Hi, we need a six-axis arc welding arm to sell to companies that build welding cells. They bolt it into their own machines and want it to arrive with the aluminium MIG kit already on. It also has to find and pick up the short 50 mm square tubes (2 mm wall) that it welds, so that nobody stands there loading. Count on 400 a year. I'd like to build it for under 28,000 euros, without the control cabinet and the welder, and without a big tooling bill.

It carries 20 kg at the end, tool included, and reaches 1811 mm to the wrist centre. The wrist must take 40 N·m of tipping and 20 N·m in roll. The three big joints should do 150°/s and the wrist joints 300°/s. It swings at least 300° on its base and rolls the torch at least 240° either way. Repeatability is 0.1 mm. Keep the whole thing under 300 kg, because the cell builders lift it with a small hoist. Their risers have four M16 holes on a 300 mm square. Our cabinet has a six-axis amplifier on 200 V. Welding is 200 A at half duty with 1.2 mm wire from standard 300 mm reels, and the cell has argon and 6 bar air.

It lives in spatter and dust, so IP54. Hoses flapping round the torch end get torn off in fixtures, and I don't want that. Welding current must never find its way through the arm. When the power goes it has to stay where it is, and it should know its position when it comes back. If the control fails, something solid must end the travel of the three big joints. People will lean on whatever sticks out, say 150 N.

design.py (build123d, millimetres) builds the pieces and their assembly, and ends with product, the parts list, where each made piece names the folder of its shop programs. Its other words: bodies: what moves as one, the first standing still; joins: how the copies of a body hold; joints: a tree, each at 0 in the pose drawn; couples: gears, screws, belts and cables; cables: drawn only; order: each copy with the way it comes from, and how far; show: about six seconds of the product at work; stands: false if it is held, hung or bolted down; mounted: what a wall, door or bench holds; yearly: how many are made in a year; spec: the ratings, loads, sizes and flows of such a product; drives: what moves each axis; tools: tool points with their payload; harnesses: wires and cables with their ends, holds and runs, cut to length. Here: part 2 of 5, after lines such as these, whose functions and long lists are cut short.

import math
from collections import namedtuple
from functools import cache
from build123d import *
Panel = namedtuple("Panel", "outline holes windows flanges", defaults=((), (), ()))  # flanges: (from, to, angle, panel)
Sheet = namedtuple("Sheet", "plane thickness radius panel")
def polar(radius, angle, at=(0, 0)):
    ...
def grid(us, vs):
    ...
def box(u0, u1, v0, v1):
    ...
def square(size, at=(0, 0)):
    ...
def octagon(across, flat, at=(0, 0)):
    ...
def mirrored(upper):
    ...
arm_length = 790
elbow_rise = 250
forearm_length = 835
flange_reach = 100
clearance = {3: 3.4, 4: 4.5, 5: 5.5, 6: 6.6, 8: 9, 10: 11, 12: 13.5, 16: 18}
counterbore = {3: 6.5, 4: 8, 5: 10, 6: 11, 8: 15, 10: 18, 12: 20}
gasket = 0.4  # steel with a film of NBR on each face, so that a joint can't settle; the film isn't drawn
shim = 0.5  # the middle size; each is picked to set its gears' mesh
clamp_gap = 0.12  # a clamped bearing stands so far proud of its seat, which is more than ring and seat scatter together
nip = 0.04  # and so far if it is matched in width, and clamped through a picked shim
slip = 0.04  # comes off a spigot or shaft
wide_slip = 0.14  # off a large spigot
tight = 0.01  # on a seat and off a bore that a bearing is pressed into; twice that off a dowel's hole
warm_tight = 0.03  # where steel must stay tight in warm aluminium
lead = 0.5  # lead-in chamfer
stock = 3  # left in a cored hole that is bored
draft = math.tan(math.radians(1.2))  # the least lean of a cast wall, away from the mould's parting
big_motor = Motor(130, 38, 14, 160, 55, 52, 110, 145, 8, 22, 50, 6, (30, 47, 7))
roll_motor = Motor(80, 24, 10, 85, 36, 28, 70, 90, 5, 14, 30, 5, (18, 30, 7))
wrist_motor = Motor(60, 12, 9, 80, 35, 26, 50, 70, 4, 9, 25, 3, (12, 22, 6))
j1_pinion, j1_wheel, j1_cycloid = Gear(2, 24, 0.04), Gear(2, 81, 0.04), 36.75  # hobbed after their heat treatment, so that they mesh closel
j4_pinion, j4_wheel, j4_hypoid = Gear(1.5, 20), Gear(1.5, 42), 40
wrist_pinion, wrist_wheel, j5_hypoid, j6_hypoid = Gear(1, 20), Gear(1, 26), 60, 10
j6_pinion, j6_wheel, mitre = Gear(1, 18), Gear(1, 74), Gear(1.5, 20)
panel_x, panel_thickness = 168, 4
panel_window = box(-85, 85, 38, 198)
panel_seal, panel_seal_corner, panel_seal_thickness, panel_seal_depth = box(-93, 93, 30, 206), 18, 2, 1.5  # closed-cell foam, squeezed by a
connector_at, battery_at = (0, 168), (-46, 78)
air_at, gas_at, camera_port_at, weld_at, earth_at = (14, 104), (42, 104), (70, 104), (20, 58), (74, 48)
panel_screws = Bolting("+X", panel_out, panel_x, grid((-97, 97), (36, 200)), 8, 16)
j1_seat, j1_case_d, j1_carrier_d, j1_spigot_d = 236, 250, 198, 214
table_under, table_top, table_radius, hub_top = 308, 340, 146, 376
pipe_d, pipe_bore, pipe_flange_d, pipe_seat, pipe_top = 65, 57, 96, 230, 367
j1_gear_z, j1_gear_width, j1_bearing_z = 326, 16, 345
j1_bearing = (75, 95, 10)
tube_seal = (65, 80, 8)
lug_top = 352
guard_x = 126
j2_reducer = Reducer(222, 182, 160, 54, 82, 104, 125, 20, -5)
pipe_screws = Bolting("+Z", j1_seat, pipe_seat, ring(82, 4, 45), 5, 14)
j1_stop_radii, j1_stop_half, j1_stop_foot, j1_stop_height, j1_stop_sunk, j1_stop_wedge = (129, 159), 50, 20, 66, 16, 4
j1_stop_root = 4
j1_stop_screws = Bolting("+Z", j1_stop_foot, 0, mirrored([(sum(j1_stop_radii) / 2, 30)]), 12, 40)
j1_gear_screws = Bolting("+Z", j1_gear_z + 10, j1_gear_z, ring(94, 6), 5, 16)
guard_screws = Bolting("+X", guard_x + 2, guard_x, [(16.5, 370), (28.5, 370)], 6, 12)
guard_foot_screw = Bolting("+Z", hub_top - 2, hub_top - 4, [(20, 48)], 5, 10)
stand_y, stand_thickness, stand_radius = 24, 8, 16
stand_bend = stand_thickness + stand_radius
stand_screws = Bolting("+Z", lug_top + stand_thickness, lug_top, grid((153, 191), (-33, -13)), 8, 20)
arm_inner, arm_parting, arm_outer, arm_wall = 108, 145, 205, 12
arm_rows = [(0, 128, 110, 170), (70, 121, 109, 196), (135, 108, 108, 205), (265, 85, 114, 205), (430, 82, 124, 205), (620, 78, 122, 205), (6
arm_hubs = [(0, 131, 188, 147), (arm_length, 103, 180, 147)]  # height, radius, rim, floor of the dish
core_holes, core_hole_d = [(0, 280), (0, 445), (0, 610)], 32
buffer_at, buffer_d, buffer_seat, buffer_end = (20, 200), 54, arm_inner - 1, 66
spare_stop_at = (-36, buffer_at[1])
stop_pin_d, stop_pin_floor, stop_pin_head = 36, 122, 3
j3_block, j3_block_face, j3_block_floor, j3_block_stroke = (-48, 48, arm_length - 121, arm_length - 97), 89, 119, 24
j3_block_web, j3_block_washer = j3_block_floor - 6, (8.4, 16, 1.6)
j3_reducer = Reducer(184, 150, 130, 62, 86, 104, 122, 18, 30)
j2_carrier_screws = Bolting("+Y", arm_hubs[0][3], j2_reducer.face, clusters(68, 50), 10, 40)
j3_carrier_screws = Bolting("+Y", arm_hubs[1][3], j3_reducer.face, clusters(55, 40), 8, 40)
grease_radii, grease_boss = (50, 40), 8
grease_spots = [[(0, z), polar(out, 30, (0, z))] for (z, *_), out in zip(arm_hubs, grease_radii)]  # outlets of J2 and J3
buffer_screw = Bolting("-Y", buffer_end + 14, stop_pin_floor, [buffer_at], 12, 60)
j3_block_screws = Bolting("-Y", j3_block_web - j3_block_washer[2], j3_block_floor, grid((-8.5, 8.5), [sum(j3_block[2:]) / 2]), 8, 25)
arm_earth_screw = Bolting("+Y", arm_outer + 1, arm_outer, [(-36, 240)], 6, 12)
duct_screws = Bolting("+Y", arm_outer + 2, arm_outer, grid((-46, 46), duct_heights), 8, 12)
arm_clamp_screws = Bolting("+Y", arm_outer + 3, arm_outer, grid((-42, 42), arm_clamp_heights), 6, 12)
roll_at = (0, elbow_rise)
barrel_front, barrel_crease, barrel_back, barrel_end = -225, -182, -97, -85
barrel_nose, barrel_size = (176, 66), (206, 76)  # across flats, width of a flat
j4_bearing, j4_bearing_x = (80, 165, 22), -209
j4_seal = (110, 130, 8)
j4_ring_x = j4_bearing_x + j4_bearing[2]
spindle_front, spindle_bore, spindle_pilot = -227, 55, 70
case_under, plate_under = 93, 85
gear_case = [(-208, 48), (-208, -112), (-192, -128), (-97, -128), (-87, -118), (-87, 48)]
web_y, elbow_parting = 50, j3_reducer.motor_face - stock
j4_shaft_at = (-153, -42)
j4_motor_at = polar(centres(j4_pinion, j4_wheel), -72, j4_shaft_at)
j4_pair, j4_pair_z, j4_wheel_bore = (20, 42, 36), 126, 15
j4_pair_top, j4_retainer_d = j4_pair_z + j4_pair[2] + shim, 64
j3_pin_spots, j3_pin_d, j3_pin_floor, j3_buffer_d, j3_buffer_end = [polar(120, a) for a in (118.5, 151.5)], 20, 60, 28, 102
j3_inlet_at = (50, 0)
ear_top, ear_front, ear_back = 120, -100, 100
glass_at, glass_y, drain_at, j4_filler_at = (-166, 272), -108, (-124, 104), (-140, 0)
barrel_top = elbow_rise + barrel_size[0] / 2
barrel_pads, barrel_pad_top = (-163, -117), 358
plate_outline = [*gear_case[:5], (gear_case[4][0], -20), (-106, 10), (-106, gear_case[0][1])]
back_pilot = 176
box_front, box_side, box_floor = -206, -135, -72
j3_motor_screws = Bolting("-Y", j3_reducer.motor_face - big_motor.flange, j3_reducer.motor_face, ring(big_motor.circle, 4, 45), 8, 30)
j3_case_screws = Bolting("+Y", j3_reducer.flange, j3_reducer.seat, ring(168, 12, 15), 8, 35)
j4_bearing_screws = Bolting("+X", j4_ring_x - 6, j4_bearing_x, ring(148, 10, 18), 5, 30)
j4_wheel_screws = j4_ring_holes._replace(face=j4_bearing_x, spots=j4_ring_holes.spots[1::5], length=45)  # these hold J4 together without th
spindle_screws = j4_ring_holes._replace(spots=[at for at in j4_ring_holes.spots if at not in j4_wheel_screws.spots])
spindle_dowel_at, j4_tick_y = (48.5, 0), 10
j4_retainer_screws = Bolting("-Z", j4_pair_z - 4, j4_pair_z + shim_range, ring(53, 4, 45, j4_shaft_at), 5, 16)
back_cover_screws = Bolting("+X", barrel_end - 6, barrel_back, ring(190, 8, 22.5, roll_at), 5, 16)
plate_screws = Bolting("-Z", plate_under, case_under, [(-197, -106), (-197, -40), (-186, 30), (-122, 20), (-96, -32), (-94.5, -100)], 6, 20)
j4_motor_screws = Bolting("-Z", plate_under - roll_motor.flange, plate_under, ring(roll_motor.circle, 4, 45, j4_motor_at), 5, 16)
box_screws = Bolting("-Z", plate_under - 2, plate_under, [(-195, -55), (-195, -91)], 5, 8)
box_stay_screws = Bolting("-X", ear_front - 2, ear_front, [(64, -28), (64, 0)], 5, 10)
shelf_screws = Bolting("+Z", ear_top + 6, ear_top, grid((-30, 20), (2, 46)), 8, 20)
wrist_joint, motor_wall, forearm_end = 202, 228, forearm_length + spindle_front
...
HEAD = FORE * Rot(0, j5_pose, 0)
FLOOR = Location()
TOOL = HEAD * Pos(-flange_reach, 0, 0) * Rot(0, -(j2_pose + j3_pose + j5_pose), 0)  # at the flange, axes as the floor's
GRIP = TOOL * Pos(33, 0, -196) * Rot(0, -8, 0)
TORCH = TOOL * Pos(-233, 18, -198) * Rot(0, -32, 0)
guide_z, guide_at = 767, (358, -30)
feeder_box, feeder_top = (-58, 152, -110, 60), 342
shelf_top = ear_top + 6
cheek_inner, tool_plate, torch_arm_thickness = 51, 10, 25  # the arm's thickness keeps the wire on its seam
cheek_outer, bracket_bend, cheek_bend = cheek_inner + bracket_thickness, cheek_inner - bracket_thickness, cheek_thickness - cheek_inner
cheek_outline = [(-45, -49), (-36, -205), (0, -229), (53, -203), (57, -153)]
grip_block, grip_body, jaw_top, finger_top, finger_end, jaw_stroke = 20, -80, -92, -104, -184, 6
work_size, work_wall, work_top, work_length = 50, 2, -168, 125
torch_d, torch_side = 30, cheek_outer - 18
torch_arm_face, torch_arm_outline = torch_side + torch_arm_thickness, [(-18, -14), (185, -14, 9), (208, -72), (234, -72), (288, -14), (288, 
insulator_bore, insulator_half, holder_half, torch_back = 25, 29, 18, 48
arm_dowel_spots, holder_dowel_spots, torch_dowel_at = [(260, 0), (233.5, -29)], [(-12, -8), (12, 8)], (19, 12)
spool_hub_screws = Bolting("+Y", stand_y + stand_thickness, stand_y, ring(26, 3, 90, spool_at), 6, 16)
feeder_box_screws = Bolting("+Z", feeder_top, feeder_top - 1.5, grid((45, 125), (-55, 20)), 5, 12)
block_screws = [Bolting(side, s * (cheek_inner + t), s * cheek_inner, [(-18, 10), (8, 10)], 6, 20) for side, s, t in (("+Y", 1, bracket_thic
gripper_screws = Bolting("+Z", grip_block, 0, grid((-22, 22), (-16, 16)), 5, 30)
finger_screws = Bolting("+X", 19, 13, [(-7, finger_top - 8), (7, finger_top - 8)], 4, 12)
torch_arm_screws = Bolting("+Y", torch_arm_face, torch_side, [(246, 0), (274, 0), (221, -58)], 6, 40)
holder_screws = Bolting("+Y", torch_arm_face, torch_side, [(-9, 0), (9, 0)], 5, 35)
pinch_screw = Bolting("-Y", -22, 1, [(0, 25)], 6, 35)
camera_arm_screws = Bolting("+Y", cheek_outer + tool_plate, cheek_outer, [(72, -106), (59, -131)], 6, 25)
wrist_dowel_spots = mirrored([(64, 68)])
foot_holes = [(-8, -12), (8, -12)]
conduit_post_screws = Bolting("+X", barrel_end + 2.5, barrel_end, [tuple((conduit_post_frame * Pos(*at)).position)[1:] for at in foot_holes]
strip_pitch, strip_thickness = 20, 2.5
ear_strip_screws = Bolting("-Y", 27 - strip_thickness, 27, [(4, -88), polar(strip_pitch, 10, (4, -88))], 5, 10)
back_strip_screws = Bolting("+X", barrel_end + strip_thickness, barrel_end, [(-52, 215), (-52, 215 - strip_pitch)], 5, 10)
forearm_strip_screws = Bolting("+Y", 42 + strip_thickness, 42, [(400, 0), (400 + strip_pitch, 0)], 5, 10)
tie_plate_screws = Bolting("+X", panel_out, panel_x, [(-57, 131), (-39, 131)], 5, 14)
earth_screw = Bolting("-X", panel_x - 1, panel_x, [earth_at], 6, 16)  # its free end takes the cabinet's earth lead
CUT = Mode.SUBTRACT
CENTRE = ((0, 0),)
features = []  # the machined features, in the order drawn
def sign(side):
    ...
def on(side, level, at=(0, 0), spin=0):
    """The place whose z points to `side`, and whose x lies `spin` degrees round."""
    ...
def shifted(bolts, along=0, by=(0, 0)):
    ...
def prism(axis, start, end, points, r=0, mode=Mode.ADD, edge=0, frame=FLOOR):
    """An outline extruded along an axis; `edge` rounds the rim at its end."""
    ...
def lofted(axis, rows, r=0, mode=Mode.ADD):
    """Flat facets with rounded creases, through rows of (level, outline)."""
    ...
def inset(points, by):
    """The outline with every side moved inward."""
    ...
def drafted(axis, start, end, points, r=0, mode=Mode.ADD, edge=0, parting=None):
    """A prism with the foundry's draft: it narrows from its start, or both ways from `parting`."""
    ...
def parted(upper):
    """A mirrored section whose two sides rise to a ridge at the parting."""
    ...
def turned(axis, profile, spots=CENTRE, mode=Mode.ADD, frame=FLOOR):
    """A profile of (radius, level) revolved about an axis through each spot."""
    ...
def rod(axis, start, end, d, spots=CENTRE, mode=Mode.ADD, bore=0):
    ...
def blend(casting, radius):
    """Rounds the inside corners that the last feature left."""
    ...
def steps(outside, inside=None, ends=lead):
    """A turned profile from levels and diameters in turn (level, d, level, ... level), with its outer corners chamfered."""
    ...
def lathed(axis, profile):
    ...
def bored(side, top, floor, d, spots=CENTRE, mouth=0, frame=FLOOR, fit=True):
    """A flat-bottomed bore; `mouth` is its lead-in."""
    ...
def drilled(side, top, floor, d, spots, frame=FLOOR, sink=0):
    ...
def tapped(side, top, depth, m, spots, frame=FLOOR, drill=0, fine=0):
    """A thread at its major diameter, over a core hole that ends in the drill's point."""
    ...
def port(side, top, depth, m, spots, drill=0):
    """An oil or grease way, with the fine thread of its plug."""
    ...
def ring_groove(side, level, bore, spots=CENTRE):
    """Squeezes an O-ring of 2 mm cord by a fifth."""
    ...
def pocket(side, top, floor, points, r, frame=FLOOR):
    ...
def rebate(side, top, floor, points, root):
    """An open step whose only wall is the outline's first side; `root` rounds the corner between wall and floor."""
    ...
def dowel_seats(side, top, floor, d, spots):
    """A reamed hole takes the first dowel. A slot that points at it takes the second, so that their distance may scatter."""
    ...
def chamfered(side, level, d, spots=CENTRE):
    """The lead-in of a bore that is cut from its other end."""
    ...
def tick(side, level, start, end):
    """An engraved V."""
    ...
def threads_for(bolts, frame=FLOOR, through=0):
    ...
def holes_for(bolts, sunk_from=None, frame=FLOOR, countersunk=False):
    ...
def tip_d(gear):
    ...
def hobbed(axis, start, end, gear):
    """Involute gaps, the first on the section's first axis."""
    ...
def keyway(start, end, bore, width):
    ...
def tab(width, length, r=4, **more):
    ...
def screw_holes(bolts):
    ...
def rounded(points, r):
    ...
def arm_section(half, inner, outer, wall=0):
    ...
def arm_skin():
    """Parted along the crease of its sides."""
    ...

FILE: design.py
@cache
def arm_room():
    rows = [(150, 105, 128, 205), (230, 91, 128, 205), *arm_rows[3:6], (672, 82, 116, 205)]
    with BuildPart() as room:
        lofted("Z", [(z, arm_section(*sizes, arm_wall)) for z, *sizes in rows], 5)
        rod("Y", arm_inner, arm_parting + 10, core_hole_d, core_holes)
    return room.part


def make_lower_arm():
    with BuildPart() as arm:
        add(arm_skin())
        add(arm_room(), mode=CUT)
        for (z, radius, rim, floor), unit, bolts, seal, ports in zip(arm_hubs, (j2_reducer, j3_reducer), (j2_carrier_screws, j3_carrier_screws), hub_rings, grease_spots):
            bored("-Y", arm_inner - 1, unit.face - 7, unit.outside + 6, [(0, z)], fit=False)
            bored("-Y", unit.face - 7, unit.face, unit.carrier, [(0, z)], lead)
            holes_for(shifted(bolts, by=(0, z)))
            ring_groove("-Y", unit.face, seal, [(0, z)])
            for at in ports:
                port("+Y", floor + grease_boss, 14, 12, [at], drill=floor + grease_boss - unit.face + 1)
        bored("-Y", buffer_seat, stop_pin_floor, stop_pin_d, [buffer_at], lead, fit=False)
        threads_for(buffer_screw)
        pocket("-Y", arm_inner - 1, j3_block_floor, box(-86, 86, j3_block[2] - 0.2, j3_block[3] + 0.2), 8.5)
        threads_for(j3_block_screws)
        tick("-Y", arm_inner - 1, (0, j2_reducer.outside / 2 + 1), (0, arm_hubs[0][1] - 5))
        tick("-Y", arm_inner - 1, (j3_reducer.outside / 2 + 1, arm_length), (arm_hubs[1][1], arm_length))
        tapped("-Y", buffer_seat, 18, 12, [spare_stop_at])  # for the optional second stop
        threads_for(duct_screws, through=arm_wall)
        threads_for(arm_clamp_screws, through=arm_wall)
        threads_for(arm_earth_screw, through=arm_wall)
    return arm.part


@cache
def elbow_skin():
    """Parted in the plane of the ear's inner face."""
    def barrel(across, flat):
        """Its top and bottom lean away from the parting."""
        y, z, rise = elbow_parting, across / 2, draft * (elbow_parting + flat / 2) / 2
        upper = [(z, flat / 2), (flat / 2, z), (y, z + rise, 0), (-flat / 2, z - rise), (-z, flat / 2)]
        return [(u, elbow_rise + v, *r) for u, v, *r in mirrored(upper)]
    with BuildPart() as elbow:
        # The flat spur gear case, the column of the J4 pinion on it, and the barrel
        skirt = [(-210.5, 48), (-211, elbow_parting, 0), *gear_case[1:5], (-84, elbow_parting, 0), (-84.5, 48)]
        column = [(-186, web_y + 10), (-187, elbow_parting, 0), (-184, -98), (barrel_back - 4, -98), (barrel_back - 1, elbow_parting, 0), (barrel_back - 2, web_y + 10)]
        crown = [(-184, 46), (-186, elbow_parting, 0), (-177, -88), (-171, -94), (-113, -94), (-107, -88), (-100, elbow_parting, 0), (-102, 46)]
        eaves = [*skirt[:2], (-204, -112), (-189, -128), (-100, -128), (-90, -118), *skirt[6:]]
        lofted("Z", [(case_under, skirt), (135, eaves), (147, crown)], 5)
        prism("Z", 130, 226, column, 6)
        blend(elbow, 4)
        lofted("X", [(barrel_front, barrel(*barrel_nose)), (barrel_crease, barrel(*barrel_size)), (barrel_back, barrel(*barrel_size))], 6)
        drafted("Y", -90, -106, box(-132, -105, 136, 236), 4, edge=3)
        drafted("Y", -104, -84, box(-174, -140, 152, 192), 6, CUT, edge=4)
        turned("Y", [(0, -90), (18, -90), (17, glass_y), (0, glass_y)], [glass_at])
        blend(elbow, 2.5)
        # Web down to the ear that holds the J3 reducer, and the hood over its motor
        drafted("Y", elbow_parting, web_y + 2, [(-201, 191), (-201, 139), (-145, case_under + 1), (ear_front + 2, case_under + 1), (ear_front + 2, 191)])
        drafted("Y", web_y, j3_reducer.seat - 3, [(-200, 190), (-200, 140), (-112, 70), (-90, -20), (0, 0), (-42, ear_top - 4), (barrel_back - 3, 138), (barrel_back - 3, 200)], 10, edge=4)
        drafted("Y", elbow_parting, j3_reducer.seat, [(ear_back + 1, -40), (ear_back + 1, 56), (44, ear_top + 2), (-50, ear_top + 2), (ear_front - 3, 142, 0), (ear_front - 3, -38), (-40, -101), (40, -101)], 10)
        drafted("Y", elbow_parting, -12, [(98, -16), (98, 55), (43, ear_top + 2), (-92, ear_top + 2), (-92, case_under + 1), (-60, case_under + 1), (-50, 82), (48, 82), (80, 50), (80, -16)], 4, edge=3)
        for at, start in zip(j3_pin_spots, (elbow_parting, web_y)):
            turned("Y", [(0, start), (j3_pin_d / 2 + 9.5, start), (j3_pin_d / 2 + 8, j3_reducer.seat), (0, j3_reducer.seat)], [at])
        for x in barrel_pads:
            drafted("Y", -34, 34, box(x - 14, x + 14, 338, barrel_pad_top + 3), 3, edge=2, parting=elbow_parting)
    return elbow.part


@cache
def elbow_casting():
    with BuildPart() as elbow:
        add(elbow_skin())
        # Grease room of J3, and the oil rooms of J4
        turned("Y", steps((j3_reducer.motor_face - stock, big_motor.pilot - 2 * stock, j3_reducer.back - 2 + stock, j3_reducer.body - 2 * stock, j3_reducer.seat), ends=0), mode=CUT)
        blend(elbow, 6)
        turned("X", [(0, barrel_front), (58, barrel_front), (58, j4_bearing_x + stock), (j4_bearing[1] / 2 - stock, j4_bearing_x + stock), (j4_bearing[1] / 2 - stock, j4_ring_x), (86, j4_ring_x), (91, j4_ring_x + 10), (91, -124), (86, -116), (86, barrel_back), (0, barrel_back)], [roll_at], CUT)
        blend(elbow, 6)
        drafted("Z", case_under, 124, [(-188, -4), (-188, -76), (-160, -112), (-106, -112), (-106, -4)], 10, CUT, edge=5)
        turned("Z", [(0, 150), (27, 150), (27, j4_pair_top + 4, 2), (0, j4_pair_top + 4)], [j4_shaft_at])
        prism("Z", 120, 220, box(-123, -113, -80, -10), 4, CUT)
        prism("X", -170, barrel_back - 19, box(-14, 38, 114, 190), 6, CUT)
    return elbow.part


def make_elbow_housing():
    with BuildPart() as elbow:
        add(elbow_casting())
        bored("+X", j4_ring_x + 2, j4_ring_x - 2, j4_bearing[1] + 4, [roll_at], fit=False)
        bored("+X", j4_ring_x - 2, j4_bearing_x, j4_bearing[1], [roll_at], 2 * lead)
        bored("+X", barrel_back, barrel_back - 4, back_pilot, [roll_at], lead)
        threads_for(back_cover_screws)
        port("+X", ear_back + 1, 13, 10, [j3_inlet_at], drill=46)
        tick("+X", ear_back, (j3_reducer.seat - 14, 0), (j3_reducer.seat + 3, 0))
        bored("-X", barrel_front, barrel_front + j4_seal[2], j4_seal[1], [roll_at], lead)
        bored("-X", barrel_front + j4_seal[2], j4_bearing_x + 1, 124, [roll_at], fit=False)
        tapped("-X", barrel_front, j4_bearing_x - barrel_front + 2, 5, shifted(j4_bearing_screws, by=roll_at).spots)
        tick("-X", barrel_front, (j4_tick_y, elbow_rise + 67), (j4_tick_y, elbow_rise + 81))
        bored("-Z", 118, j4_retainer_screws.face, j4_retainer_d + 2, [j4_shaft_at], fit=False)
        bored("-Z", j4_retainer_screws.face, j4_pair_top, j4_pair[1], [j4_shaft_at], lead)
        bored("-Z", j4_pair_top, 188, j4_pair[1] - 7, [j4_shaft_at], fit=False)
        threads_for(j4_retainer_screws)
        threads_for(plate_screws)
        pocket("-Y", j3_reducer.motor_face - stock - 1, j3_reducer.motor_face, square(134), 12)
        chamfered("-Y", j3_reducer.motor_face, big_motor.pilot)
        threads_for(j3_motor_screws)
        port("-Y", glass_y, 15, 20, [glass_at], drill=28)
        port("-Y", gear_case[2][1], 12, 10, [drain_at], drill=20)
        port("+Z", barrel_top + 0.5, 16, 10, [j4_filler_at])
        pocket("-X", ear_front - 4, ear_front, box(42, 84, -52, 12), 5.5)
        threads_for(box_stay_screws)
        bored("+Y", j3_reducer.seat, j3_reducer.back - 2, j3_reducer.body, mouth=lead)
        bored("+Y", j3_reducer.back - 2, j3_reducer.motor_face + 12, 124, fit=False)
        bored("+Y", j3_reducer.motor_face + 12, j3_reducer.motor_face - 1, big_motor.pilot)  # in one set-up with the reducer's seat
        bored("+Y", j3_reducer.seat, j3_pin_floor, j3_pin_d, j3_pin_spots, lead)
        threads_for(j3_case_screws)
        pocket("+Z", ear_top + 6, ear_top, box(-48, 60, -22, 64), 9.5)
        threads_for(shelf_screws)
        for x in barrel_pads:
            pocket("+Z", barrel_pad_top + 4, barrel_pad_top, box(x - 18, x + 18, -44, 44), 7.5)
        tapped("+Z", barrel_pad_top, 9, 6, grid(barrel_pads, (-24, 24)))
        threads_for(ear_strip_screws)
    return elbow.part


@cache
def forearm_skin():
    """Parted at half its height."""
    with BuildPart() as skin:
        lofted("X", [(x, parted(upper)) for x, upper in forearm_rows], 7)
        mouth = [(wrist_joint - 5, forearm_inner + 1), (wrist_joint + 19, forearm_inner + 1, 14), (227, -8), (232, -62), (wrist_joint - 5, -62)]
        lofted("Z", [(-80, mouth), (0, inset(mouth, 80 * draft)), (80, mouth)], mode=CUT)
    return skin.part


@cache
def forearm_casting():
    w, inside = forearm_wall, forearm_half - forearm_wall
    with BuildPart() as forearm:
        add(forearm_skin())
        # Tunnel of the conduit, the motors' bay, and the room where both meet
        lofted("X", [(wrist_joint + 4, parted([(-50 + w, 29.5), (-5.5, inside), (25, inside), (forearm_inner - 0.5, 59)])), (455, parted([(-54 + w, 26.5), (-6.5, inside), (16, inside), (forearm_inner - 2, 50)]))], 5, CUT)
        prism("X", motor_wall + stock, cover_end - 8, parted([(42, inside - 3), (76, inside), (80, 63), (130, 63)]), 2, CUT)
        drafted("Y", 39, forearm_strip_screws.face + 2, box(390, 430, -10, 10), 6)
        lofted("X", [(cover_end - 12, parted([(-46, 25), (-5, 67), (70, 67), (86, 52)])), (458, parted([(-48, 26), (-6, 68), (72, 68), (88, 52)])), (472, parted([(-48.5, 25.5), (-7.5, 67.5), (84, 67.5), (102, 50)])), (545, parted([(-51, 24), (-13, 63), (41, 63), (71, 32)])), (forearm_end - 22, parted([(-51, 24), (-16, 61), (29, 61), (62, 27)]))], 6, CUT)
        rod("X", forearm_end - 24, forearm_end, spindle_bore - 2 * stock, mode=CUT)
        prism("Y", cover_seat + stock, 130, box(motor_wall + stock, cover_end - stock, -80, 80), mode=CUT)
        prism("Z", 60, 80, box(280, 360, 46, 74), 8, CUT)
        rod("X", wrist_joint, motor_wall + stock + 1, wrist_motor.pilot - 2 * stock, motor_spots, CUT)
    return forearm.part


def make_forearm():
    with BuildPart() as forearm:
        add(forearm_casting())
        pocket("+Y", forearm_outer + 2, cover_seat, box(motor_wall, cover_end, -90, 90), 10)
        pocket("+Y", cover_seat, 44, box(motor_wall, motor_wall + 24, -70, 70), 7.5)
        pocket("+Y", cover_seat, 76, box(motor_wall + 10, motor_wall + 160, -64.5, 64.5), 7.5)
        threads_for(motor_cover_screws)
        bored("-X", wrist_joint, motor_wall + 1, wrist_motor.pilot, motor_spots)
        bored("-X", wrist_joint, motor_wall - 8, 30, shaft_spots, fit=False)
        holes_for(wrist_motor_screws, wrist_joint)
        threads_for(wrist_screws)
        dowel_seats("-X", wrist_joint, wrist_joint + 9, 6, wrist_dowel_spots)
        bored("+X", forearm_end, forearm_end - 5, spindle_pilot, mouth=lead)
        bored("+X", forearm_end - 5, forearm_end - 24, spindle_bore + 3, fit=False)
        threads_for(shifted(spindle_screws, forearm_length))
        bored("+X", forearm_end, forearm_end - 9, 6, [spindle_dowel_at])
        threads_for(top_plate_screws)
        for side in ("+Z", "-Z"):
            port(side, sign(side) * forearm_half, 10, 8, [forearm_plug_at], drill=22)
        tick("+Z", forearm_rows[-1][1][1][1], (forearm_end - 10, j4_tick_y), (forearm_end + 2, j4_tick_y))
        pocket("+Y", 45, forearm_strip_screws.face, box(384, 436, -16, 16), 9.5)
        threads_for(forearm_strip_screws, through=9)
    return forearm.part


@cache
def motor_cover_skin():
    """Parted at its rim."""
    with BuildPart() as cover:
        prism("X", motor_wall, cover_end, mirrored([(cover_seat, forearm_half + 0.2, 0), *forearm_rows[0][1][2:]]), 7)
        drafted("Y", cover_seat, forearm_outer + 1, box(motor_wall + 0.3, cover_end - 0.3, -80, 80), mode=Mode.INTERSECT)
    return cover.part


@cache
def motor_cover_casting():
    with BuildPart() as cover:
        add(motor_cover_skin())
        lofted("Y", [(y, box(motor_wall - 6, end, -half, half)) for y, end, half in ((cover_seat - 1, cover_end - 8, 64), (105, cover_end - 9, 63), (forearm_outer - 5, cover_end - 13, 55))], 4, CUT)
    return cover.part


def make_motor_cover():
    with BuildPart() as cover:
        add(motor_cover_casting())
        holes_for(motor_cover_screws, forearm_outer - 4)
    return cover.part


def wrist_outline(radius):
    return [polar(radius / math.cos(math.radians(15)), a) for a in range(15, 360, 30)]


def beam_section(inner, rib, crest):
    return mirrored([(inner, rib - 9), (inner + 7, rib), (85, rib + 2), (wrist_parting - 0.7, crest), (forearm_outer, crest - 15)])


@cache
def wrist_skin():
    """Parted along the crest of its beam; the gear room's core forms the slanted joint."""
    with BuildPart() as wrist:
        drafted("Y", forearm_outer - 1, wrist_inner, wrist_outline(wrist_radius), 40, edge=5, parting=wrist_parting)
        lofted("X", [(20, beam_section(66, 64, 74)), (100, beam_section(wrist_inner + 1, 54, 70)), (wrist_flange, beam_section(52, 54, 70))], 5)
        add(wrist_flange_blank())
        lofted("Y", [(48, box(92, 174, -40, 40)), (76, box(102, 164, -31, 31))], 12, CUT)
        blend(wrist, 6)
    return wrist.part


def wrist_flange_blank():
    with BuildPart() as flange:
        prism("X", wrist_flange - 2 * stock, wrist_end, wrist_flange_outline)
        drafted("Y", 30, 120, box(wrist_flange - stock - 1, wrist_joint + 9, -90, 90), mode=Mode.INTERSECT, parting=wrist_parting)
    return flange.part


@cache
def wrist_casting():
    with BuildPart() as wrist:
        add(wrist_skin())
        prism("Y", stock, 44, box(-100, 78, -100, 100), mode=CUT, frame=cover_frame)
        turned("Y", [(0, wrist_inner), (j5_lip_bore / 2 - stock - 0.5, wrist_inner), (j5_lip_bore / 2 - stock, j5_gear_y + stock), (61, j5_gear_y + stock), (62, 125), (0, 125)], mode=CUT)
        blend(wrist, 6)
    return wrist.part


def make_wrist_housing():
    neck_end = neck_x + neck_bearing[2]
    with BuildPart() as wrist:
        add(wrist_casting())
        bored("-Y", wrist_inner, wrist_inner + lead + j5_seal[2], j5_seal[1], mouth=lead)
        tick("-Y", wrist_inner, (j5_tick_x, 62.5), (j5_tick_x, 71))
        for v0, v1, floor in ((52, 90, 92), (-90, -52, 92), (-14, 14, 51)):
            pocket("-Y", forearm_inner - 1, floor, box(wrist_flange - 20, wrist_flange, v0, v1), 7.5)
        bored("+Y", forearm_outer, j5_gear_y - clamp_gap, gear_room_d, fit=False)
        bored("+Y", j5_gear_y - clamp_gap, j5_bearing_y, j5_bearing[1], mouth=lead)
        bored("+Y", j5_bearing_y, wrist_inner + 4, j5_lip_bore, fit=False)
        tapped("+Y", j5_gear_y, 8.2, retainer_screws.m, retainer_screws.spots, drill=9.4)
        pocket("+X", wrist_end, tail_screws.face, spur_room, 7.5)
        bored("+X", tail_screws.face, tail_x - shim, tail_bearing[1], shaft_spots, 0.3)
        bored("+X", tail_x, neck_end, neck_bearing[1] + 1, shaft_spots, fit=False)
        bored("+X", neck_end, neck_x, neck_bearing[1] - warm_tight, shaft_spots, 0.3)
        bored("+X", neck_x, 54, neck_bearing[0] - 1, shaft_spots, fit=False)
        threads_for(tail_screws)
        drilled("+X", wrist_end, wrist_flange - stock - 1, clearance[8], wrist_screws.spots)
        bored("+X", wrist_end, wrist_flange - 2, 6 - 2 * tight, wrist_dowel_spots)
        pocket("+Y", cover_top, -gasket, box(-100, 80, -100, 100), 10, cover_frame)
        threads_for(gear_cover_screws, cover_frame)
    return wrist.part


@cache
def gear_cover_skin():
    """In the frame of its slanted joint, where it is parted; the outer face runs level with the forearm's side."""
    with BuildPart() as cover:
        lofted("Y", [(0, wrist_outline(wrist_radius)), (6, wrist_outline(wrist_radius - 0.5)), (cover_top, wrist_outline(wrist_radius - 10))], 40)
        prism("Z", -90, 90, [(-90, cover_crown + 90 * cover_slope), (90, cover_crown - 90 * cover_slope), (90, 40), (-90, 40)], mode=CUT)
    return cover.part


@cache
def gear_cover_casting():
    with BuildPart() as cover:
        add(gear_cover_skin())
        add(gear_cover_room(cover_slope, cover_crown - 5), mode=CUT)
    return cover.part


def gear_cover_room(slope, crown):
    with BuildPart() as room:
        turned("Y", [(0, 0), (64, 0), (58, 19), (0, 19)])
        prism("Z", -90, 90, [(-70, cover_top - 10), (-34, cover_top - 10), (-28, crown + 28 * slope), (70, crown - 70 * slope), (70, 40), (-70, 40)], mode=CUT)
    return room.part


def make_gear_cover():
    with BuildPart() as cover:
        add(gear_cover_casting())
        for at in gear_cover_screws.spots:
            pocket("+Y", 25, gear_cover_screws.seat, notch(at, 10), 4)
        holes_for(gear_cover_screws)
        port("+Y", cover_top, 13, 10, cover_plug_spots)
        bored("-Y", 0, 3, gear_room_d, fit=False)
    return cover.part


def notch(at, width):
    """A slot from round a screw head out through the rim."""
    angle = math.degrees(math.atan2(at[1], at[0]))
    return [polar(across, angle + 90, polar(out, angle, at)) for out, across in box(-width / 2, 16, -width / 2, width / 2)]


@cache
def head_skin():
    """Parted through both its axes."""
    crotch = [(nose_back + 2, -70), (70, -70), (70, head_inner + 1), (-28, head_inner + 1, 8), (nose_back + 2, 16, 4)]
    with BuildPart() as head:
        turned("Y", [(0, head_inner - 2), (head_radius - 8, head_inner - 2), (head_radius, 42, 10), (head_radius, head_face), (0, head_face)])
        rod("X", nose_face, nose_back + 4, 2 * nose_radius - 1)
        prism("Z", -nose_radius, nose_radius, [(nose_face, 0), (nose_back + 4, 0), (nose_back + 4, 22), (-24, 34, 8), (0, 40), (0, head_face), (nose_face, head_face)])
        lofted("Z", [(-64, crotch), (0, inset(crotch, 64 * draft)), (64, crotch)], mode=CUT)
        # Two ribs from the nose to the disc; the core scoops out what lies between them
        drafted("Z", -58, 58, [(nose_back - 6, -11), (nose_back + 9, -11, 3), (nose_back + 9, 16, 4), (-15, 29, 4), (-15, 46), (nose_back - 6, 46)], parting=0)
    return head.part


@cache
def head_casting():
    with BuildPart() as head:
        add(head_skin())
        prism("Z", -34, 34, [(nose_back + 2, -14), (-12, -14), (-12, head_inner - 1), (-20, head_inner + 1, 8), (-28, head_inner + 1, 8), (nose_back + 2, 16, 4)], mode=CUT)
        turned("X", [(0, nose_face), (flange_bore / 2, nose_face), (flange_bore / 2, nose_back), (31, nose_back), (31, -33), (24, -26), (0, -26)], mode=CUT)
        prism("Z", -60, 60, box(pad_screws.face, -20, -14, 15), 2, CUT)
        # The trough in which the conduit passes the disc
        rod("X", -24, head_radius, 2 * trough_radius, [(flange_bore / 2 - trough_radius, 0)], CUT)
    return head.part


def make_wrist_head():
    with BuildPart() as head:
        add(head_casting())
        bored("+Y", head_face, head_face - 2.5, head_pilot, mouth=lead)
        ring_groove("+Y", head_face, head_ring)
        pocket("+Y", head_face - 2.5, 29, box(-mitre_back - j6_thrust[2], 30, -19, 19), 5.5)
        bored("-X", nose_face, j6_bearing_x, j6_bearing[1], mouth=lead)
        bored("-X", j6_bearing_x, j6_back_seal_x - j6_back_seal[2], 81, fit=False)
        bored("-X", j6_back_seal_x - j6_back_seal[2], j6_back_seal_x + 2, j6_back_seal[1], mouth=lead)
        bored("-X", j6_back_seal_x + 2, nose_back + 1, 58)
        bored("-X", nose_face, j6_needle_xs[1], 21.5, [j6_shaft_at], fit=False)
        bored("-X", j6_needle_xs[1], j6_needle_xs[0] + j6_needles[2], j6_needles[1] - 2 * tight, [j6_shaft_at], lead)
        bored("-X", j6_needle_xs[0] + j6_needles[2], -mitre_back, j6_needles[0] + 1, [j6_shaft_at], fit=False)
        threads_for(cup_screws)
        threads_for(corner_screws)
        for at in head_screws.spots[:5]:
            pocket("-Y", head_inner - 1, head_screws.seat, notch(at, 11), 4)
        bored("-Y", -12, head_screws.seat, counterbore[5], head_screws.spots[5:], fit=False)
        drilled("+Y", head_face, head_screws.seat - 1, clearance[5], head_screws.spots)
        pocket("+X", nose_back + 4, nose_back, box(-72, -11.5, -68, 68), 7.5)
        threads_for(collar_screws)
        threads_for(pad_screws)
        port("+Z", nose_radius, 11, 10, [filler_at], drill=26)
        tick("+Z", nose_radius, (j5_tick_x, head_face - 12), (j5_tick_x, head_face + 2))
    return head.part


# ================================================================ Turned pieces and gears unless outside
def make_cable_pipe():
    with BuildPart() as pipe:
        lathed("Z", steps((pipe_seat, pipe_flange_d - wide_slip, j1_seat, pipe_d, pipe_top), (pipe_seat, pipe_bore, pipe_top), 1))
        drilled("-Z", pipe_seat, j1_seat, clearance[5], pipe_screws.spots)
    return pipe.part


def make_j1_centre_gear():
    top, end = j1_gear_z + j1_gear_width, j1_bearing_z + j1_bearing[2]
    with BuildPart() as gear:
        lathed("Z", steps((j1_gear_z, tip_d(j1_wheel), top, 81, j1_bearing_z, j1_bearing[0] + tight, end), (j1_gear_z, 80, j1_gear_z + 5, pipe_d + 3, end)))
        holes_for(j1_gear_screws, top)
        hobbed("Z", j1_gear_z, top, j1_wheel)
    return gear.part


def keyed_gear(gear, outside, teeth, bore, width):
    with BuildPart() as wheel:
        lathed("Z", steps(outside, (outside[0], bore, outside[-1]), 0.3))
        keyway(outside[0], outside[-1], bore, width)
        hobbed("Z", *teeth, gear)
    return wheel.part


def make_j1_pinion():
    return keyed_gear(j1_pinion, (8, 36, 32, tip_d(j1_pinion), 50.5), (32, 50.5), big_motor.shaft, big_motor.key)


def make_j4_pinion():
    return keyed_gear(j4_pinion, (4, 25, 16, tip_d(j4_pinion), 30.5), (16, 30.5), roll_motor.shaft, roll_motor.key)


def make_j4_wheel():
    return keyed_gear(j4_wheel, (0, 28, 12, tip_d(j4_wheel), 24), (12, 24), j4_wheel_bore, 5)


def make_wrist_pinion():
    return keyed_gear(wrist_pinion, (4, 17, 14, tip_d(wrist_pinion), 25.5), (14, 25.5), wrist_motor.shaft, wrist_motor.key)


def make_wrist_wheel():
    return keyed_gear(wrist_wheel, (0, 19, 11, tip_d(wrist_wheel), 20), (11, 20), wrist_wheel_bore, 3)


def make_stop_pin():
    with BuildPart() as stop:
        lathed("Y", steps((buffer_end, stop_pin_d + 6, buffer_end + stop_pin_head, stop_pin_d - slip, stop_pin_floor), (buffer_end, counterbore[12], buffer_screw.seat, clearance[12], stop_pin_floor), 1))
    return stop.part


def make_stop_buffer():
    with BuildPart() as buffer:
        rod("Y", buffer_end + stop_pin_head, buffer_seat, buffer_d, bore=stop_pin_d)
    return buffer.part


def make_j3_stop_pin():
    with BuildPart() as stop:
        lathed("Y", steps((j3_pin_floor, j3_pin_d + warm_tight, j3_buffer_end, j3_pin_d + 3, j3_buffer_end + 2)))
    return stop.part


def make_j3_buffer():
    with BuildPart() as buffer:
        rod("Y", j3_reducer.seat, j3_buffer_end, j3_buffer_d, bore=j3_pin_d)
    return buffer.part


def make_j4_retainer():
    with BuildPart() as retainer:
        lathed("Z", steps((j4_retainer_screws.seat, j4_retainer_d, j4_pair_z), (j4_retainer_screws.seat, j4_pair[1] - 6, j4_pair_z), 0.3))
        holes_for(shifted(j4_retainer_screws, by=(-j4_shaft_at[0], -j4_shaft_at[1])))
    return retainer.part


def make_j4_spindle():
    start, end = spindle_front - 4, barrel_end + 1
    with BuildPart() as spindle:
        lathed("X", steps((start, spindle_pilot - slip, spindle_front, j4_seal[0], j4_bearing_x, j4_bearing[0] - slip, j4_ring_x + 9, tube_seal[0], end), (start, spindle_bore, end), 1))
        drilled("-X", spindle_front, j4_bearing_x, clearance[spindle_screws.m], spindle_screws.spots)
        tapped("-X", spindle_front, j4_bearing_x - spindle_front + 2, j4_wheel_screws.m, j4_wheel_screws.spots)
        bored("-X", spindle_front, spindle_front + 8.5, 6 - 2 * tight, [spindle_dowel_at])
    return spindle.part

def make_j5_hub():
    start, end = head_face - 2, cross_collar - clamp_gap
    with BuildPart() as hub:
        lathed("Y", steps((start, head_pilot - slip, head_face, j5_seal[0], head_face + 6, j5_bearing[0] + 6, j5_bearing_y, j5_bearing[0], j5_gear_y - nip, j5_gear_bore - slip, end),
                          (start, 52, cross_bearing_y - 2, cross_bearing[1] - 3, cross_bearing_y, cross_bearing[1], end), 0.3))
        threads_for(j5_gear_screws)
        threads_for(cross_screws)
        threads_for(head_screws, through=6)
    return hub.part


def make_j5_retainer():
    with BuildPart() as retainer:
        lathed("Y", steps((j5_gear_y, gear_room_d - 2, retainer_screws.seat), (j5_gear_y, j5_lip_bore, retainer_screws.seat), 0.3))
        holes_for(retainer_screws, countersunk=True)
    return retainer.part


def make_cross_retainer():
    with BuildPart() as retainer:
        lathed("Y", steps((cross_collar, 46, cross_screws.seat), (cross_collar, cross_bearing[1] - 4, cross_screws.seat), 0.3))
        holes_for(cross_screws, countersunk=True)
    return retainer.part


def make_cross_shaft():
    start, end = j6_shaft_at[0] + mitre_nose + 0.5, cross_end - 0.5
    with BuildPart() as shaft:
        lathed("Y", steps((start, gear_seat, cross_bearing_y + 0.5, cross_bearing[0] + tight, cross_collar, 16, j6_hypoid_y - shim, gear_seat, end), ends=0.3))
        pocket("+X", 6, mitre_flat, box(start - 8, cross_bearing_y + 0.4, -12, 12), 3.5)
        pocket("+X", 6, mitre_flat, box(j6_hypoid_y - 0.4, end + 8, -12, 12), 3.5)
        tapped("-Y", start, 10, 4, CENTRE)
        tapped("+Y", end, 9.5, 5, CENTRE)
    return shaft.part


def make_j6_pinion_shaft():
    """The needles run on the shaft itself."""
    start, back, end = j6_bearing_x + 0.5, j6_needle_xs[1] - 1 - slip, -mitre_nose - 0.5
    with BuildPart() as shaft:
        lathed("X", steps((start, tip_d(j6_pinion), back, j6_needles[0], -mitre_back, gear_seat, end), ends=0.3))
        pocket("+Y", 6, mitre_flat, box(0.1 - mitre_back, end + 8, -12, 12), 3.5)
        tapped("+X", end, 10, 4, CENTRE)
        hobbed("X", start, back, j6_pinion)
    return shaft.part


def make_bearing_spacer():
    start, end = j6_needle_xs[1] + j6_needles[2], j6_needle_xs[0]
    with BuildPart() as spacer:
        lathed("X", steps((start, j6_needles[1] - 0.2, end), (start, 15, end), 0.3))
    return spacer.part


def make_j6_gear():
    end = j6_bearing_x + j6_gear_width
    with BuildPart() as gear:
        lathed("X", steps((j6_bearing_x, tip_d(j6_wheel), end), (j6_bearing_x, j6_back_seal[0], end), 0.3))
        holes_for(j6_gear_screws._replace(seat=j6_bearing_x, face=end))
        for size, angle in zip(j6_set_holes, (j6_set_angle, j6_set_angle + 180 + j6_set_offset)):
            drilled("-X", j6_bearing_x, end, size, [polar(j6_circle / 2, angle)])
        hobbed("X", j6_bearing_x, end, j6_wheel)
    return gear.part


def make_j6_nut_ring():
    end = j6_ring_x + j6_ring_width
    with BuildPart() as nut_ring:
        lathed("X", steps((j6_ring_x, j6_circle + 7, end), (j6_ring_x, j6_back_seal[0] + 0.2, end), 0.3))
        threads_for(j6_gear_screws, through=j6_ring_width)
    return nut_ring.part


def make_tool_flange():
    front, end = j6_bearing_x - j6_bearing[2], j6_back_seal_x - 0.5
    with BuildPart() as flange:
        lathed("X", steps((-flange_reach, j6_seal[0], front - 1, 76, front, j6_bearing[0], j6_bearing_x - clamp_gap, j6_back_seal[0] - slip, end), (-flange_reach, flange_bore, end)))
        threads_for(tool_screws)
        tick("-X", -flange_reach, (j6_seal[0] / 2 - 4, 0), (j6_seal[0] / 2 + 1, 0))
        bored("-X", -flange_reach, 6.5 - flange_reach, tool_dowel[0] - 2 * tight, [tool_dowel_at])
        holes_for(j6_gear_screws._replace(face=j6_bearing_x), -flange_reach)
        bored("-X", -flange_reach, j6_set_screw.face, counterbore[j6_set_screw.m], j6_set_screw.spots, fit=False)
        threads_for(j6_set_screw, through=j6_bearing_x - j6_set_screw.face)
    return flange.part


def make_j6_bearing_cup():
    shoulder = j6_bearing_x - j6_bearing[2] - shim + nip
    with BuildPart() as cup:
        lathed("X", steps((cup_end, cup_nose_d, cup_step, cup_d, nose_face), (cup_end, j6_seal[1], cup_end + j6_seal[2], cup_bore, shoulder, j6_bearing[1], nose_face)))
        holes_for(cup_screws)
        tick("-X", cup_step, (cup_nose_d / 2 + 5, 0), (cup_d / 2 + 1, 0))
    return cup.part


def make_conduit_bush():
    with BuildPart() as bush:
        lathed("X", steps((j6_back_seal_x, 64, j6_back_seal_x + 2, 57.9, nose_back + 3), (j6_back_seal_x, 49, nose_back + 3), 0.8))
    return bush.part


def make_flange_insulator():
    """Centres the tool in the flange's bore, and keeps welding current out of the arm."""
    with BuildPart() as disc:
        lathed("X", steps((tool_face, j6_seal[0], -flange_reach, flange_bore - slip, 4 - flange_reach), (tool_face, 45, 4 - flange_reach)))
        drilled("-X", tool_face, -flange_reach, sleeve_hole, tool_screws.spots)
        bored("-X", tool_face, 1 - flange_reach, tool_dowel[0], [tool_dowel_at])
        bored("-X", tool_face, tool_face + 4.5, tool_dowel[0] - 2 * tight, bracket_dowel_spots)
    return disc.part


def make_insulating_ring():
    with BuildPart() as disc:
        lathed("X", steps((clamp_ring_seat, tool_ring[1], fitting_face), (clamp_ring_seat, tool_ring[0] - 2, fitting_face), 0.2))
        drilled("-X", clamp_ring_seat, fitting_face, sleeve_hole, tool_screws.spots)
    return disc.part


def make_tool_clamp_ring():
    with BuildPart() as disc:
        lathed("X", steps((clamp_ring_face, tool_ring[1], clamp_ring_seat), (clamp_ring_face, tool_ring[0], clamp_ring_seat), 0.2))
        drilled("-X", clamp_ring_face, clamp_ring_seat, clearance[tool_screws.m], tool_screws.spots)
    return disc.part


# ================================================================ Milled pieces
def blank(side, start, end, points, r=0):
    features.append(dict(kind="blank", side=side, start=start, end=end, points=points, r=r, frame=FLOOR))
    prism(side[1], start, end, points, r)


def spigot(side, top, floor, d, at):
    features.append(dict(kind="boss", side=side, top=top, floor=floor, d=d, at=at, frame=FLOOR))
    rod(side, top, floor, d, [at])


def slit(side, top, floor, root, out):
    """Sawn from outside, down to the line `root`."""
    features.append(dict(kind="slit", side=side, top=top, floor=floor, root=root, out=out, frame=FLOOR))
    prism(side[1], floor, top, [*root, *((u + 50 * out[0], v + 50 * out[1]) for u, v in root[::-1])], mode=CUT)


def make_j1_stop():
    """A blade with radial flanks and round roots, on a foot."""
    near, far = j1_stop_radii[0] - 12, j1_stop_radii[1] + 12
    with BuildPart() as stop:
        blank("-Z", 0, j1_stop_height, box(*j1_stop_radii, -j1_stop_half, j1_stop_half), 6)
        for s in (1, -1):
            rebate("+Z", j1_stop_height, j1_stop_foot, [polar(near, s * j1_stop_wedge), polar(far, s * j1_stop_wedge), (far, s * (j1_stop_half + 6)), (near, s * (j1_stop_half + 6))], j1_stop_root)
        holes_for(j1_stop_screws)
    return stop.part


def make_j3_stop_block():
    x, z = j3_block_screws.spots[1]

    def slot(width):
        return box(-x - j3_block_stroke - width / 2, x + j3_block_stroke + width / 2, z - width / 2, z + width / 2)
    with BuildPart() as block:
        blank("-Y", j3_block_face, j3_block_floor, box(*j3_block), 2)
        pocket("-Y", j3_block_face, j3_block_web, slot(j3_block_washer[1] + 1), 8)
        pocket("+Y", j3_block_floor, j3_block_web - 0.5, slot(clearance[j3_block_screws.m]), 4)
    return block.part


def make_elbow_back_cover():
    with BuildPart() as cover:
        blank("-X", barrel_back + gasket, barrel_end, octagon(*barrel_size, roll_at), 6)
        spigot("-X", barrel_back - 3, barrel_back + gasket, back_pilot - wide_slip, roll_at)
        bored("-X", barrel_back - 3, barrel_end - 4, tube_seal[1], [roll_at], lead)
        bored("+X", barrel_end, barrel_end - 4.5, tube_seal[0] + 3, [roll_at], fit=False)
        holes_for(back_cover_screws, barrel_end)
        threads_for(back_strip_screws)
        threads_for(conduit_post_screws)
    return cover.part


def make_j4_motor_plate():
    with BuildPart() as plate:
        blank("-Z", plate_under, case_under - gasket, plate_outline, 10)
        bored("-Z", plate_under, case_under + 0.5, roll_motor.pilot, [j4_motor_at], lead)
        holes_for(plate_screws, countersunk=True)
        threads_for(j4_motor_screws, through=case_under - plate_under)
        threads_for(box_screws, through=case_under - plate_under)
    return plate.part


def make_gripper_block():
    with BuildPart() as block:
        blank("+Z", 0, grip_block, box(-30, 30, -cheek_inner, cheek_inner), 3)
        holes_for(gripper_screws)
        for bolts in block_screws:
            threads_for(bolts)
    return block.part


def make_finger():
    """It grips the tube from inside."""
    outside = work_size / 2 - work_wall
    with BuildPart() as finger:
        blank("+X", finger_screws.face, outside, [(-15, finger_top), (-15, finger_top - 30), (-9, finger_end), (9, finger_end), (15, finger_top - 30), (15, finger_top)], 3)
        holes_for(finger_screws, outside)
    return finger.part


def make_torch_arm():
    with BuildPart() as arm:
        blank("-Y", torch_side, torch_arm_face, torch_arm_outline, 6)
        for bolts in (torch_arm_screws, holder_screws):
            drilled("-Y", torch_side, torch_arm_face, clearance[bolts.m], bolts.spots)
        dowel_seats("-Y", torch_side, torch_side + 5, tool_dowel[0], arm_dowel_spots)
        bored("-Y", torch_side, torch_side + 6.5, tool_dowel[0] - 2 * tight, holder_dowel_spots)
    return arm.part


def make_torch_holder():
    with BuildPart() as holder:
        blank("+X", -holder_half, holder_half, box(pinch_screw.seat, torch_side, -20, 34), 3)
        bored("+X", holder_half, -holder_half - 0.5, torch_d, mouth=lead)
        bored("-X", -holder_half, 6.5 - holder_half, tool_dowel[0] - 2 * tight, [torch_dowel_at])
        threads_for(holder_screws)
        dowel_seats("+Y", torch_side, torch_side - 5, tool_dowel[0], holder_dowel_spots)
        holes_for(pinch_screw._replace(face=-pinch_screw.face))
        threads_for(pinch_screw)
        slit("-Y", -pinch_screw.face, pinch_screw.face, [(-holder_half, 12), (holder_half, 12)], (0, 1))
    return holder.part


# ================================================================ Sheet pieces
def in_cheek(frame, at, bend_end):
    """A place in the tool's side view, as (across the flange, out from the end of the bend)."""
    p = (HEAD.inverse() * frame * Pos(at[0], 0, at[1])).position
    return -p.Z, tool_face - p.X - bend_end


def cheek(way, bolted, bend_end):
    edge = [(-62, 0), *((*in_cheek(TOOL, at, bend_end), 8) for at in cheek_outline), (150, 24 - bend_end, 8), (150, 0)]
    holes = [(*in_cheek(frame, at, bend_end), clearance[bolts.m]) for frame, bolts in bolted for at in bolts.spots]
    return Panel([(way * (w - 44), *rest) for w, *rest in edge], [(way * (w - 44), *rest) for w, *rest in holes])


def foot_with(flag):
    return Sheet(FLOOR, 2.5, 2.5, Panel([(-15, -22, 3), (15, -22, 3), (15, 0), (-15, 0)], [(*at, clearance[5]) for at in foot_holes], flanges=[((15, 0), (-15, 0), 90, flag)]))


def duct_side():
    foot = tab(290, 24, holes=[(u, 14, clearance[8]) for u in (-125, -103, 103, 125)])
    return tab(290, 38, 0, flanges=[((145, 38), (-145, 38), 90, foot)])


def flat_ring(outside, bore, bolts=None):
    return Panel(rounded(square(outside), outside / 2), [(0, 0, bore), *(screw_holes(bolts) if bolts else ())])


flange_holes = [(0, 0, flange_bore), *((*at, sleeve_hole) for at in tool_screws.spots)]
sheets = {
    "connector_panel": Sheet(on("+X", panel_x), panel_thickness, 0, Panel(
        rounded(box(-107, 107, 26, 210), 6),
        screw_holes(panel_screws) + screw_holes(tie_plate_screws) + screw_holes(earth_screw) + [(*at, 14.2) for at in (air_at, gas_at, camera_port_at)] + [(*weld_at, 20.2)],
        [box(-56, 56, connector_at[1] - 17.5, connector_at[1] + 17.5), square(63, battery_at)])),
    "base_tie_plate": Sheet(on("+X", panel_x - 3), 3, 3, Panel([(-66, 119, 3), (-23, 119), (-23, 143), (-66, 143, 3)], screw_holes(tie_plate_screws), flanges=[
        ((-23, 119), (-23, 143), -90, Panel([(-12, 0), (12, 0), (12, 74, 6), (48, 88, 4), (48, 118, 4), (-12, 118, 4)], windows=[box(u - 1.5, u + 1.5, 97, 107) for u in (12, 40)]))])),
    "harness_post": foot_with(Panel([(-15, 0), (15, 0), (15, 42, 8), (-68, 42, 4), (-68, 8, 4), (-15, 8)], windows=[box(u - 1.5, u + 1.5, 20, 32) for u in (-61, -43)])),
    "conduit_post": foot_with(Panel([(-15, 0), (15, 0), (15, 46, 6), (-74, 46, 4), (-74, 24, 4), (-15, 10)], windows=[box(u - 1.5, u + 1.5, 29, 41) for u in (-66, -38)])),
    "turret_cable_plate": foot_with(Panel([(-15, 0), (15, 0), (15, 8), (30, 8, 4), (34, -4, 4), (92, -28, 6), (100, 4, 6), (40, 26, 6), (-15, 26, 4)], windows=[box(70, 82, v - 1.5, v + 1.5) for v in (-13, 3)])),
    "panel_gasket": Sheet(on("+X", panel_x - panel_seal_depth), panel_seal_thickness, 0, Panel(rounded(panel_seal, panel_seal_corner), windows=[rounded(panel_window, 10)])),
    "tie_strip": Sheet(FLOOR, strip_thickness, 0, Panel(rounded(box(-9, 105, -10, 10), 4), [(u, 0, clearance[5]) for u in (0, strip_pitch)], [box(u, u + 8, -1.5, 1.5) for u in (46, 66, 86)])),
    "cable_guard": Sheet(on("-Y", 60), 2, 2, Panel(
        [(-30, 424, 3), (8, 424, 3), (8, hub_top), (32, hub_top), (32, 510, 10), (68, 510, 10), (112, 446, 10), (112, 380), (guard_x - 2, 380), (guard_x - 2, 454), (guard_x - 5, 460), (66, 540), (61, 544), (-30, 544)], flanges=[
            ((guard_x - 2, 380), (guard_x - 2, 454), 90, Panel([(-37, 0), (37, 0), (37, 13), (56, 19, 3), (56, 70, 3), (37, 84, 3), (-37, 84, 3)], [(417 - z, 56 - y, d) for y, z, d in screw_holes(guard_screws)])),
            ((8, hub_top), (32, hub_top), 90, tab(24, 15, holes=[(20 - x, 56 - y, d) for x, y, d in screw_holes(guard_foot_screw)])),
            ((guard_x - 5, 460), (66, 540), 90, tab(math.dist((guard_x - 5, 460), (66, 540)), 84)),
            ((61, 544), (-30, 544), 90, tab(91, 84))])),
    "arm_cable_plate": Sheet(FLOOR, 3, 3, Panel([(-52, -14, 4), (52, -14, 4), (52, 16), (-52, 16)], [(u, 0, clearance[6]) for u in (-42, 42)], flanges=[
        ((52, 16), (-52, 16), 30, tab(104, 60, 10, holes=[(*at, 5) for at in grid((-42, 42), (37, 48))], windows=[box(u - 2, u + 2, 14, 50) for u in (-22, 22)]))])),
    "arm_duct": Sheet(FLOOR, 2, 2, Panel(box(-26, 26, -145, 145), flanges=[((26, -145), (26, 145), -90, duct_side()), ((-26, 145), (-26, -145), -90, duct_side())])),
    "j4_motor_box": Sheet(on("+X", box_front - 2), 2, 2, Panel(
        [(box_side + 4, box_floor + 6), (box_side + 6, box_floor + 6), (box_side + 6, box_floor + 4), (44, box_floor + 4), (44, box_floor + 6), (46, box_floor + 6), (46, 8), (-26, 8, 3), (-26, 81), (-30, 81), (-30, 77), (-33, 77), (-33, 81), (-127, 81), (-127, 77), (box_side + 4, 77)], flanges=[
            ((box_side + 4, 77), (box_side + 4, box_floor + 6), 90, Panel([(-71.5, 0), (71.5, 0), (71.5, 14), (80, 22), (80, 136, 4), (-77, 136, 4), (-77, 8), (-71.5, 8)])),
            ((box_side + 6, box_floor + 4), (44, box_floor + 4), 90, tab(173, 96, holes=[(-42.5 - y, 9, 9) for x, y in box_screws.spots])),
            ((46, box_floor + 6), (46, 8), 90, Panel([(-37, 0), (37, 0), (37, 60, 8), (7, 94), (7, 100), (-37, 100)], flanges=[
                ((7, 100), (-37, 100), -90, tab(44, 20, holes=[(-14 - z, y - 52, d) for y, z, d in screw_holes(box_stay_screws)]))])),
            ((-26, 30), (-26, 81), -45, tab(51, 80, 18, windows=[box(u - 1.5, u + 1.5, 52, 64) for u in (-15, 15)])),
            ((-33, 81), (-127, 81), 90, tab(94, 16, holes=[(y + 80, 9, d) for x, y, d in screw_holes(box_screws)]))])),
    "forearm_top_plate": Sheet(on("+Z", forearm_half), 1.5, 0, Panel(rounded(box(261, 379, 29, 91), 6), screw_holes(top_plate_screws))),
    "conduit_guard": Sheet(on("+X", nose_back), 4, 0, Panel([(*polar(r, a), edge) for r, a, edge in ((30.5, 116, 1), (46, 116, 3), (61, 146, 8), (61.5, 180, 30), (61, 214, 8), (46, 244, 3), (30.5, 244, 1), (35, 212, 28), (35, 148, 28))], screw_holes(collar_screws))),
    "feeder_shelf": Sheet(on("+Z", ear_top), shelf_top - ear_top, 0, Panel(rounded([(-44, -12), (24, -12), (34, -96), (94, -96), (94, 56), (-44, 56)], 6), screw_holes(shelf_screws))),
    "feeder_cover": Sheet(Pos(sum(feeder_box[:2]) / 2, sum(feeder_box[2:]) / 2, feeder_top - 1.5), 1.5, 1.5, Panel(box(-105, 105, -82, 82), [(u - 47, v + 25, d) for u, v, d in screw_holes(feeder_box_screws)], flanges=[
        ((-105, -82), (105, -82), -90, tab(210, 204)), ((105, 82), (-105, 82), -90, tab(210, 140))])),
    "spool_stand": Sheet(on("-Y", stand_y + stand_thickness), stand_thickness, stand_radius, Panel(
        [(140, lug_top + stand_bend), (204, lug_top + stand_bend), (204, 386, 4), (284, 386, 12), (290, 440, 20), (258, 590, 10), (460, guide_z - 20, 10), (460, guide_z), (424, guide_z), (424, guide_z - 12), (204, 630, 20), (186, 594, 20), (240, 432, 10), (140, 432, 8)],
        screw_holes(spool_hub_screws), flanges=[
            ((140, lug_top + stand_bend), (204, lug_top + stand_bend), 90, tab(64, 52, 8, holes=[(172 - x, stand_y - stand_radius - y, d) for x, y, d in screw_holes(stand_screws)])),
            ((460, guide_z), (424, guide_z), 90, Panel([(-18, 0), (18, 0), (18, 54, 8), (-116, 54, 8), (-116, 22, 8), (-18, 22, 6)], [(guide_at[0] - 442, stand_y - stand_radius - guide_at[1], 14.2)]))])),
    "tool_bracket": Sheet(on("-X", tool_face), bracket_thickness, bracket_thickness, Panel([(-44, -62, 4), (bracket_bend, -62), (bracket_bend, 150), (-44, 150, 4)], flange_holes[:1], flanges=[
        ((bracket_bend, -62), (bracket_bend, 150), 90, cheek(-1, [(GRIP, block_screws[0]), (TORCH, torch_arm_screws), (TOOL, camera_arm_screws)], 2 * bracket_thickness))])),
    "tool_cheek": Sheet(on("-X", tool_face - bracket_thickness), cheek_thickness, cheek_thickness, Panel([(cheek_bend, -62), (bracket_bend, -62, 4), (bracket_bend, 46, 10), (-10, 150, 4), (cheek_bend, 150)], [*flange_holes, *((*at, clearance[5]) for at in bracket_dowel_spots)], flanges=[
        ((cheek_bend, 150), (cheek_bend, -62), 90, cheek(1, [(GRIP, block_screws[1])], bracket_thickness + 2 * cheek_thickness))])),
    "camera_arm": Sheet(on("-Y", cheek_outer + tool_plate), tool_plate, 0, Panel(rounded([(66, -84), (44, -140), (116, -160), (120, -216), (186, -216), (186, -168), (164, -142), (124, -90)], 6))),
    # Gaskets of the oil rooms, shims of the J6 bearing and the hypoid wheels, and the clamp of the wrist pinions' bearings
    "motor_plate_gasket": Sheet(on("+Z", case_under - gasket), gasket, 0, Panel(rounded(plate_outline, 10), screw_holes(plate_screws), [
        rounded([(-188, -4), (-188, -76), (-164, -111), (-148, -121), (-128, -121), (-104, -100), (-104, -4)], 10)])),
    "back_cover_gasket": Sheet(on("+X", barrel_back), gasket, 0, Panel(rounded(octagon(*barrel_size, roll_at), 6), [(*roll_at, back_pilot + 1), *screw_holes(back_cover_screws)])),
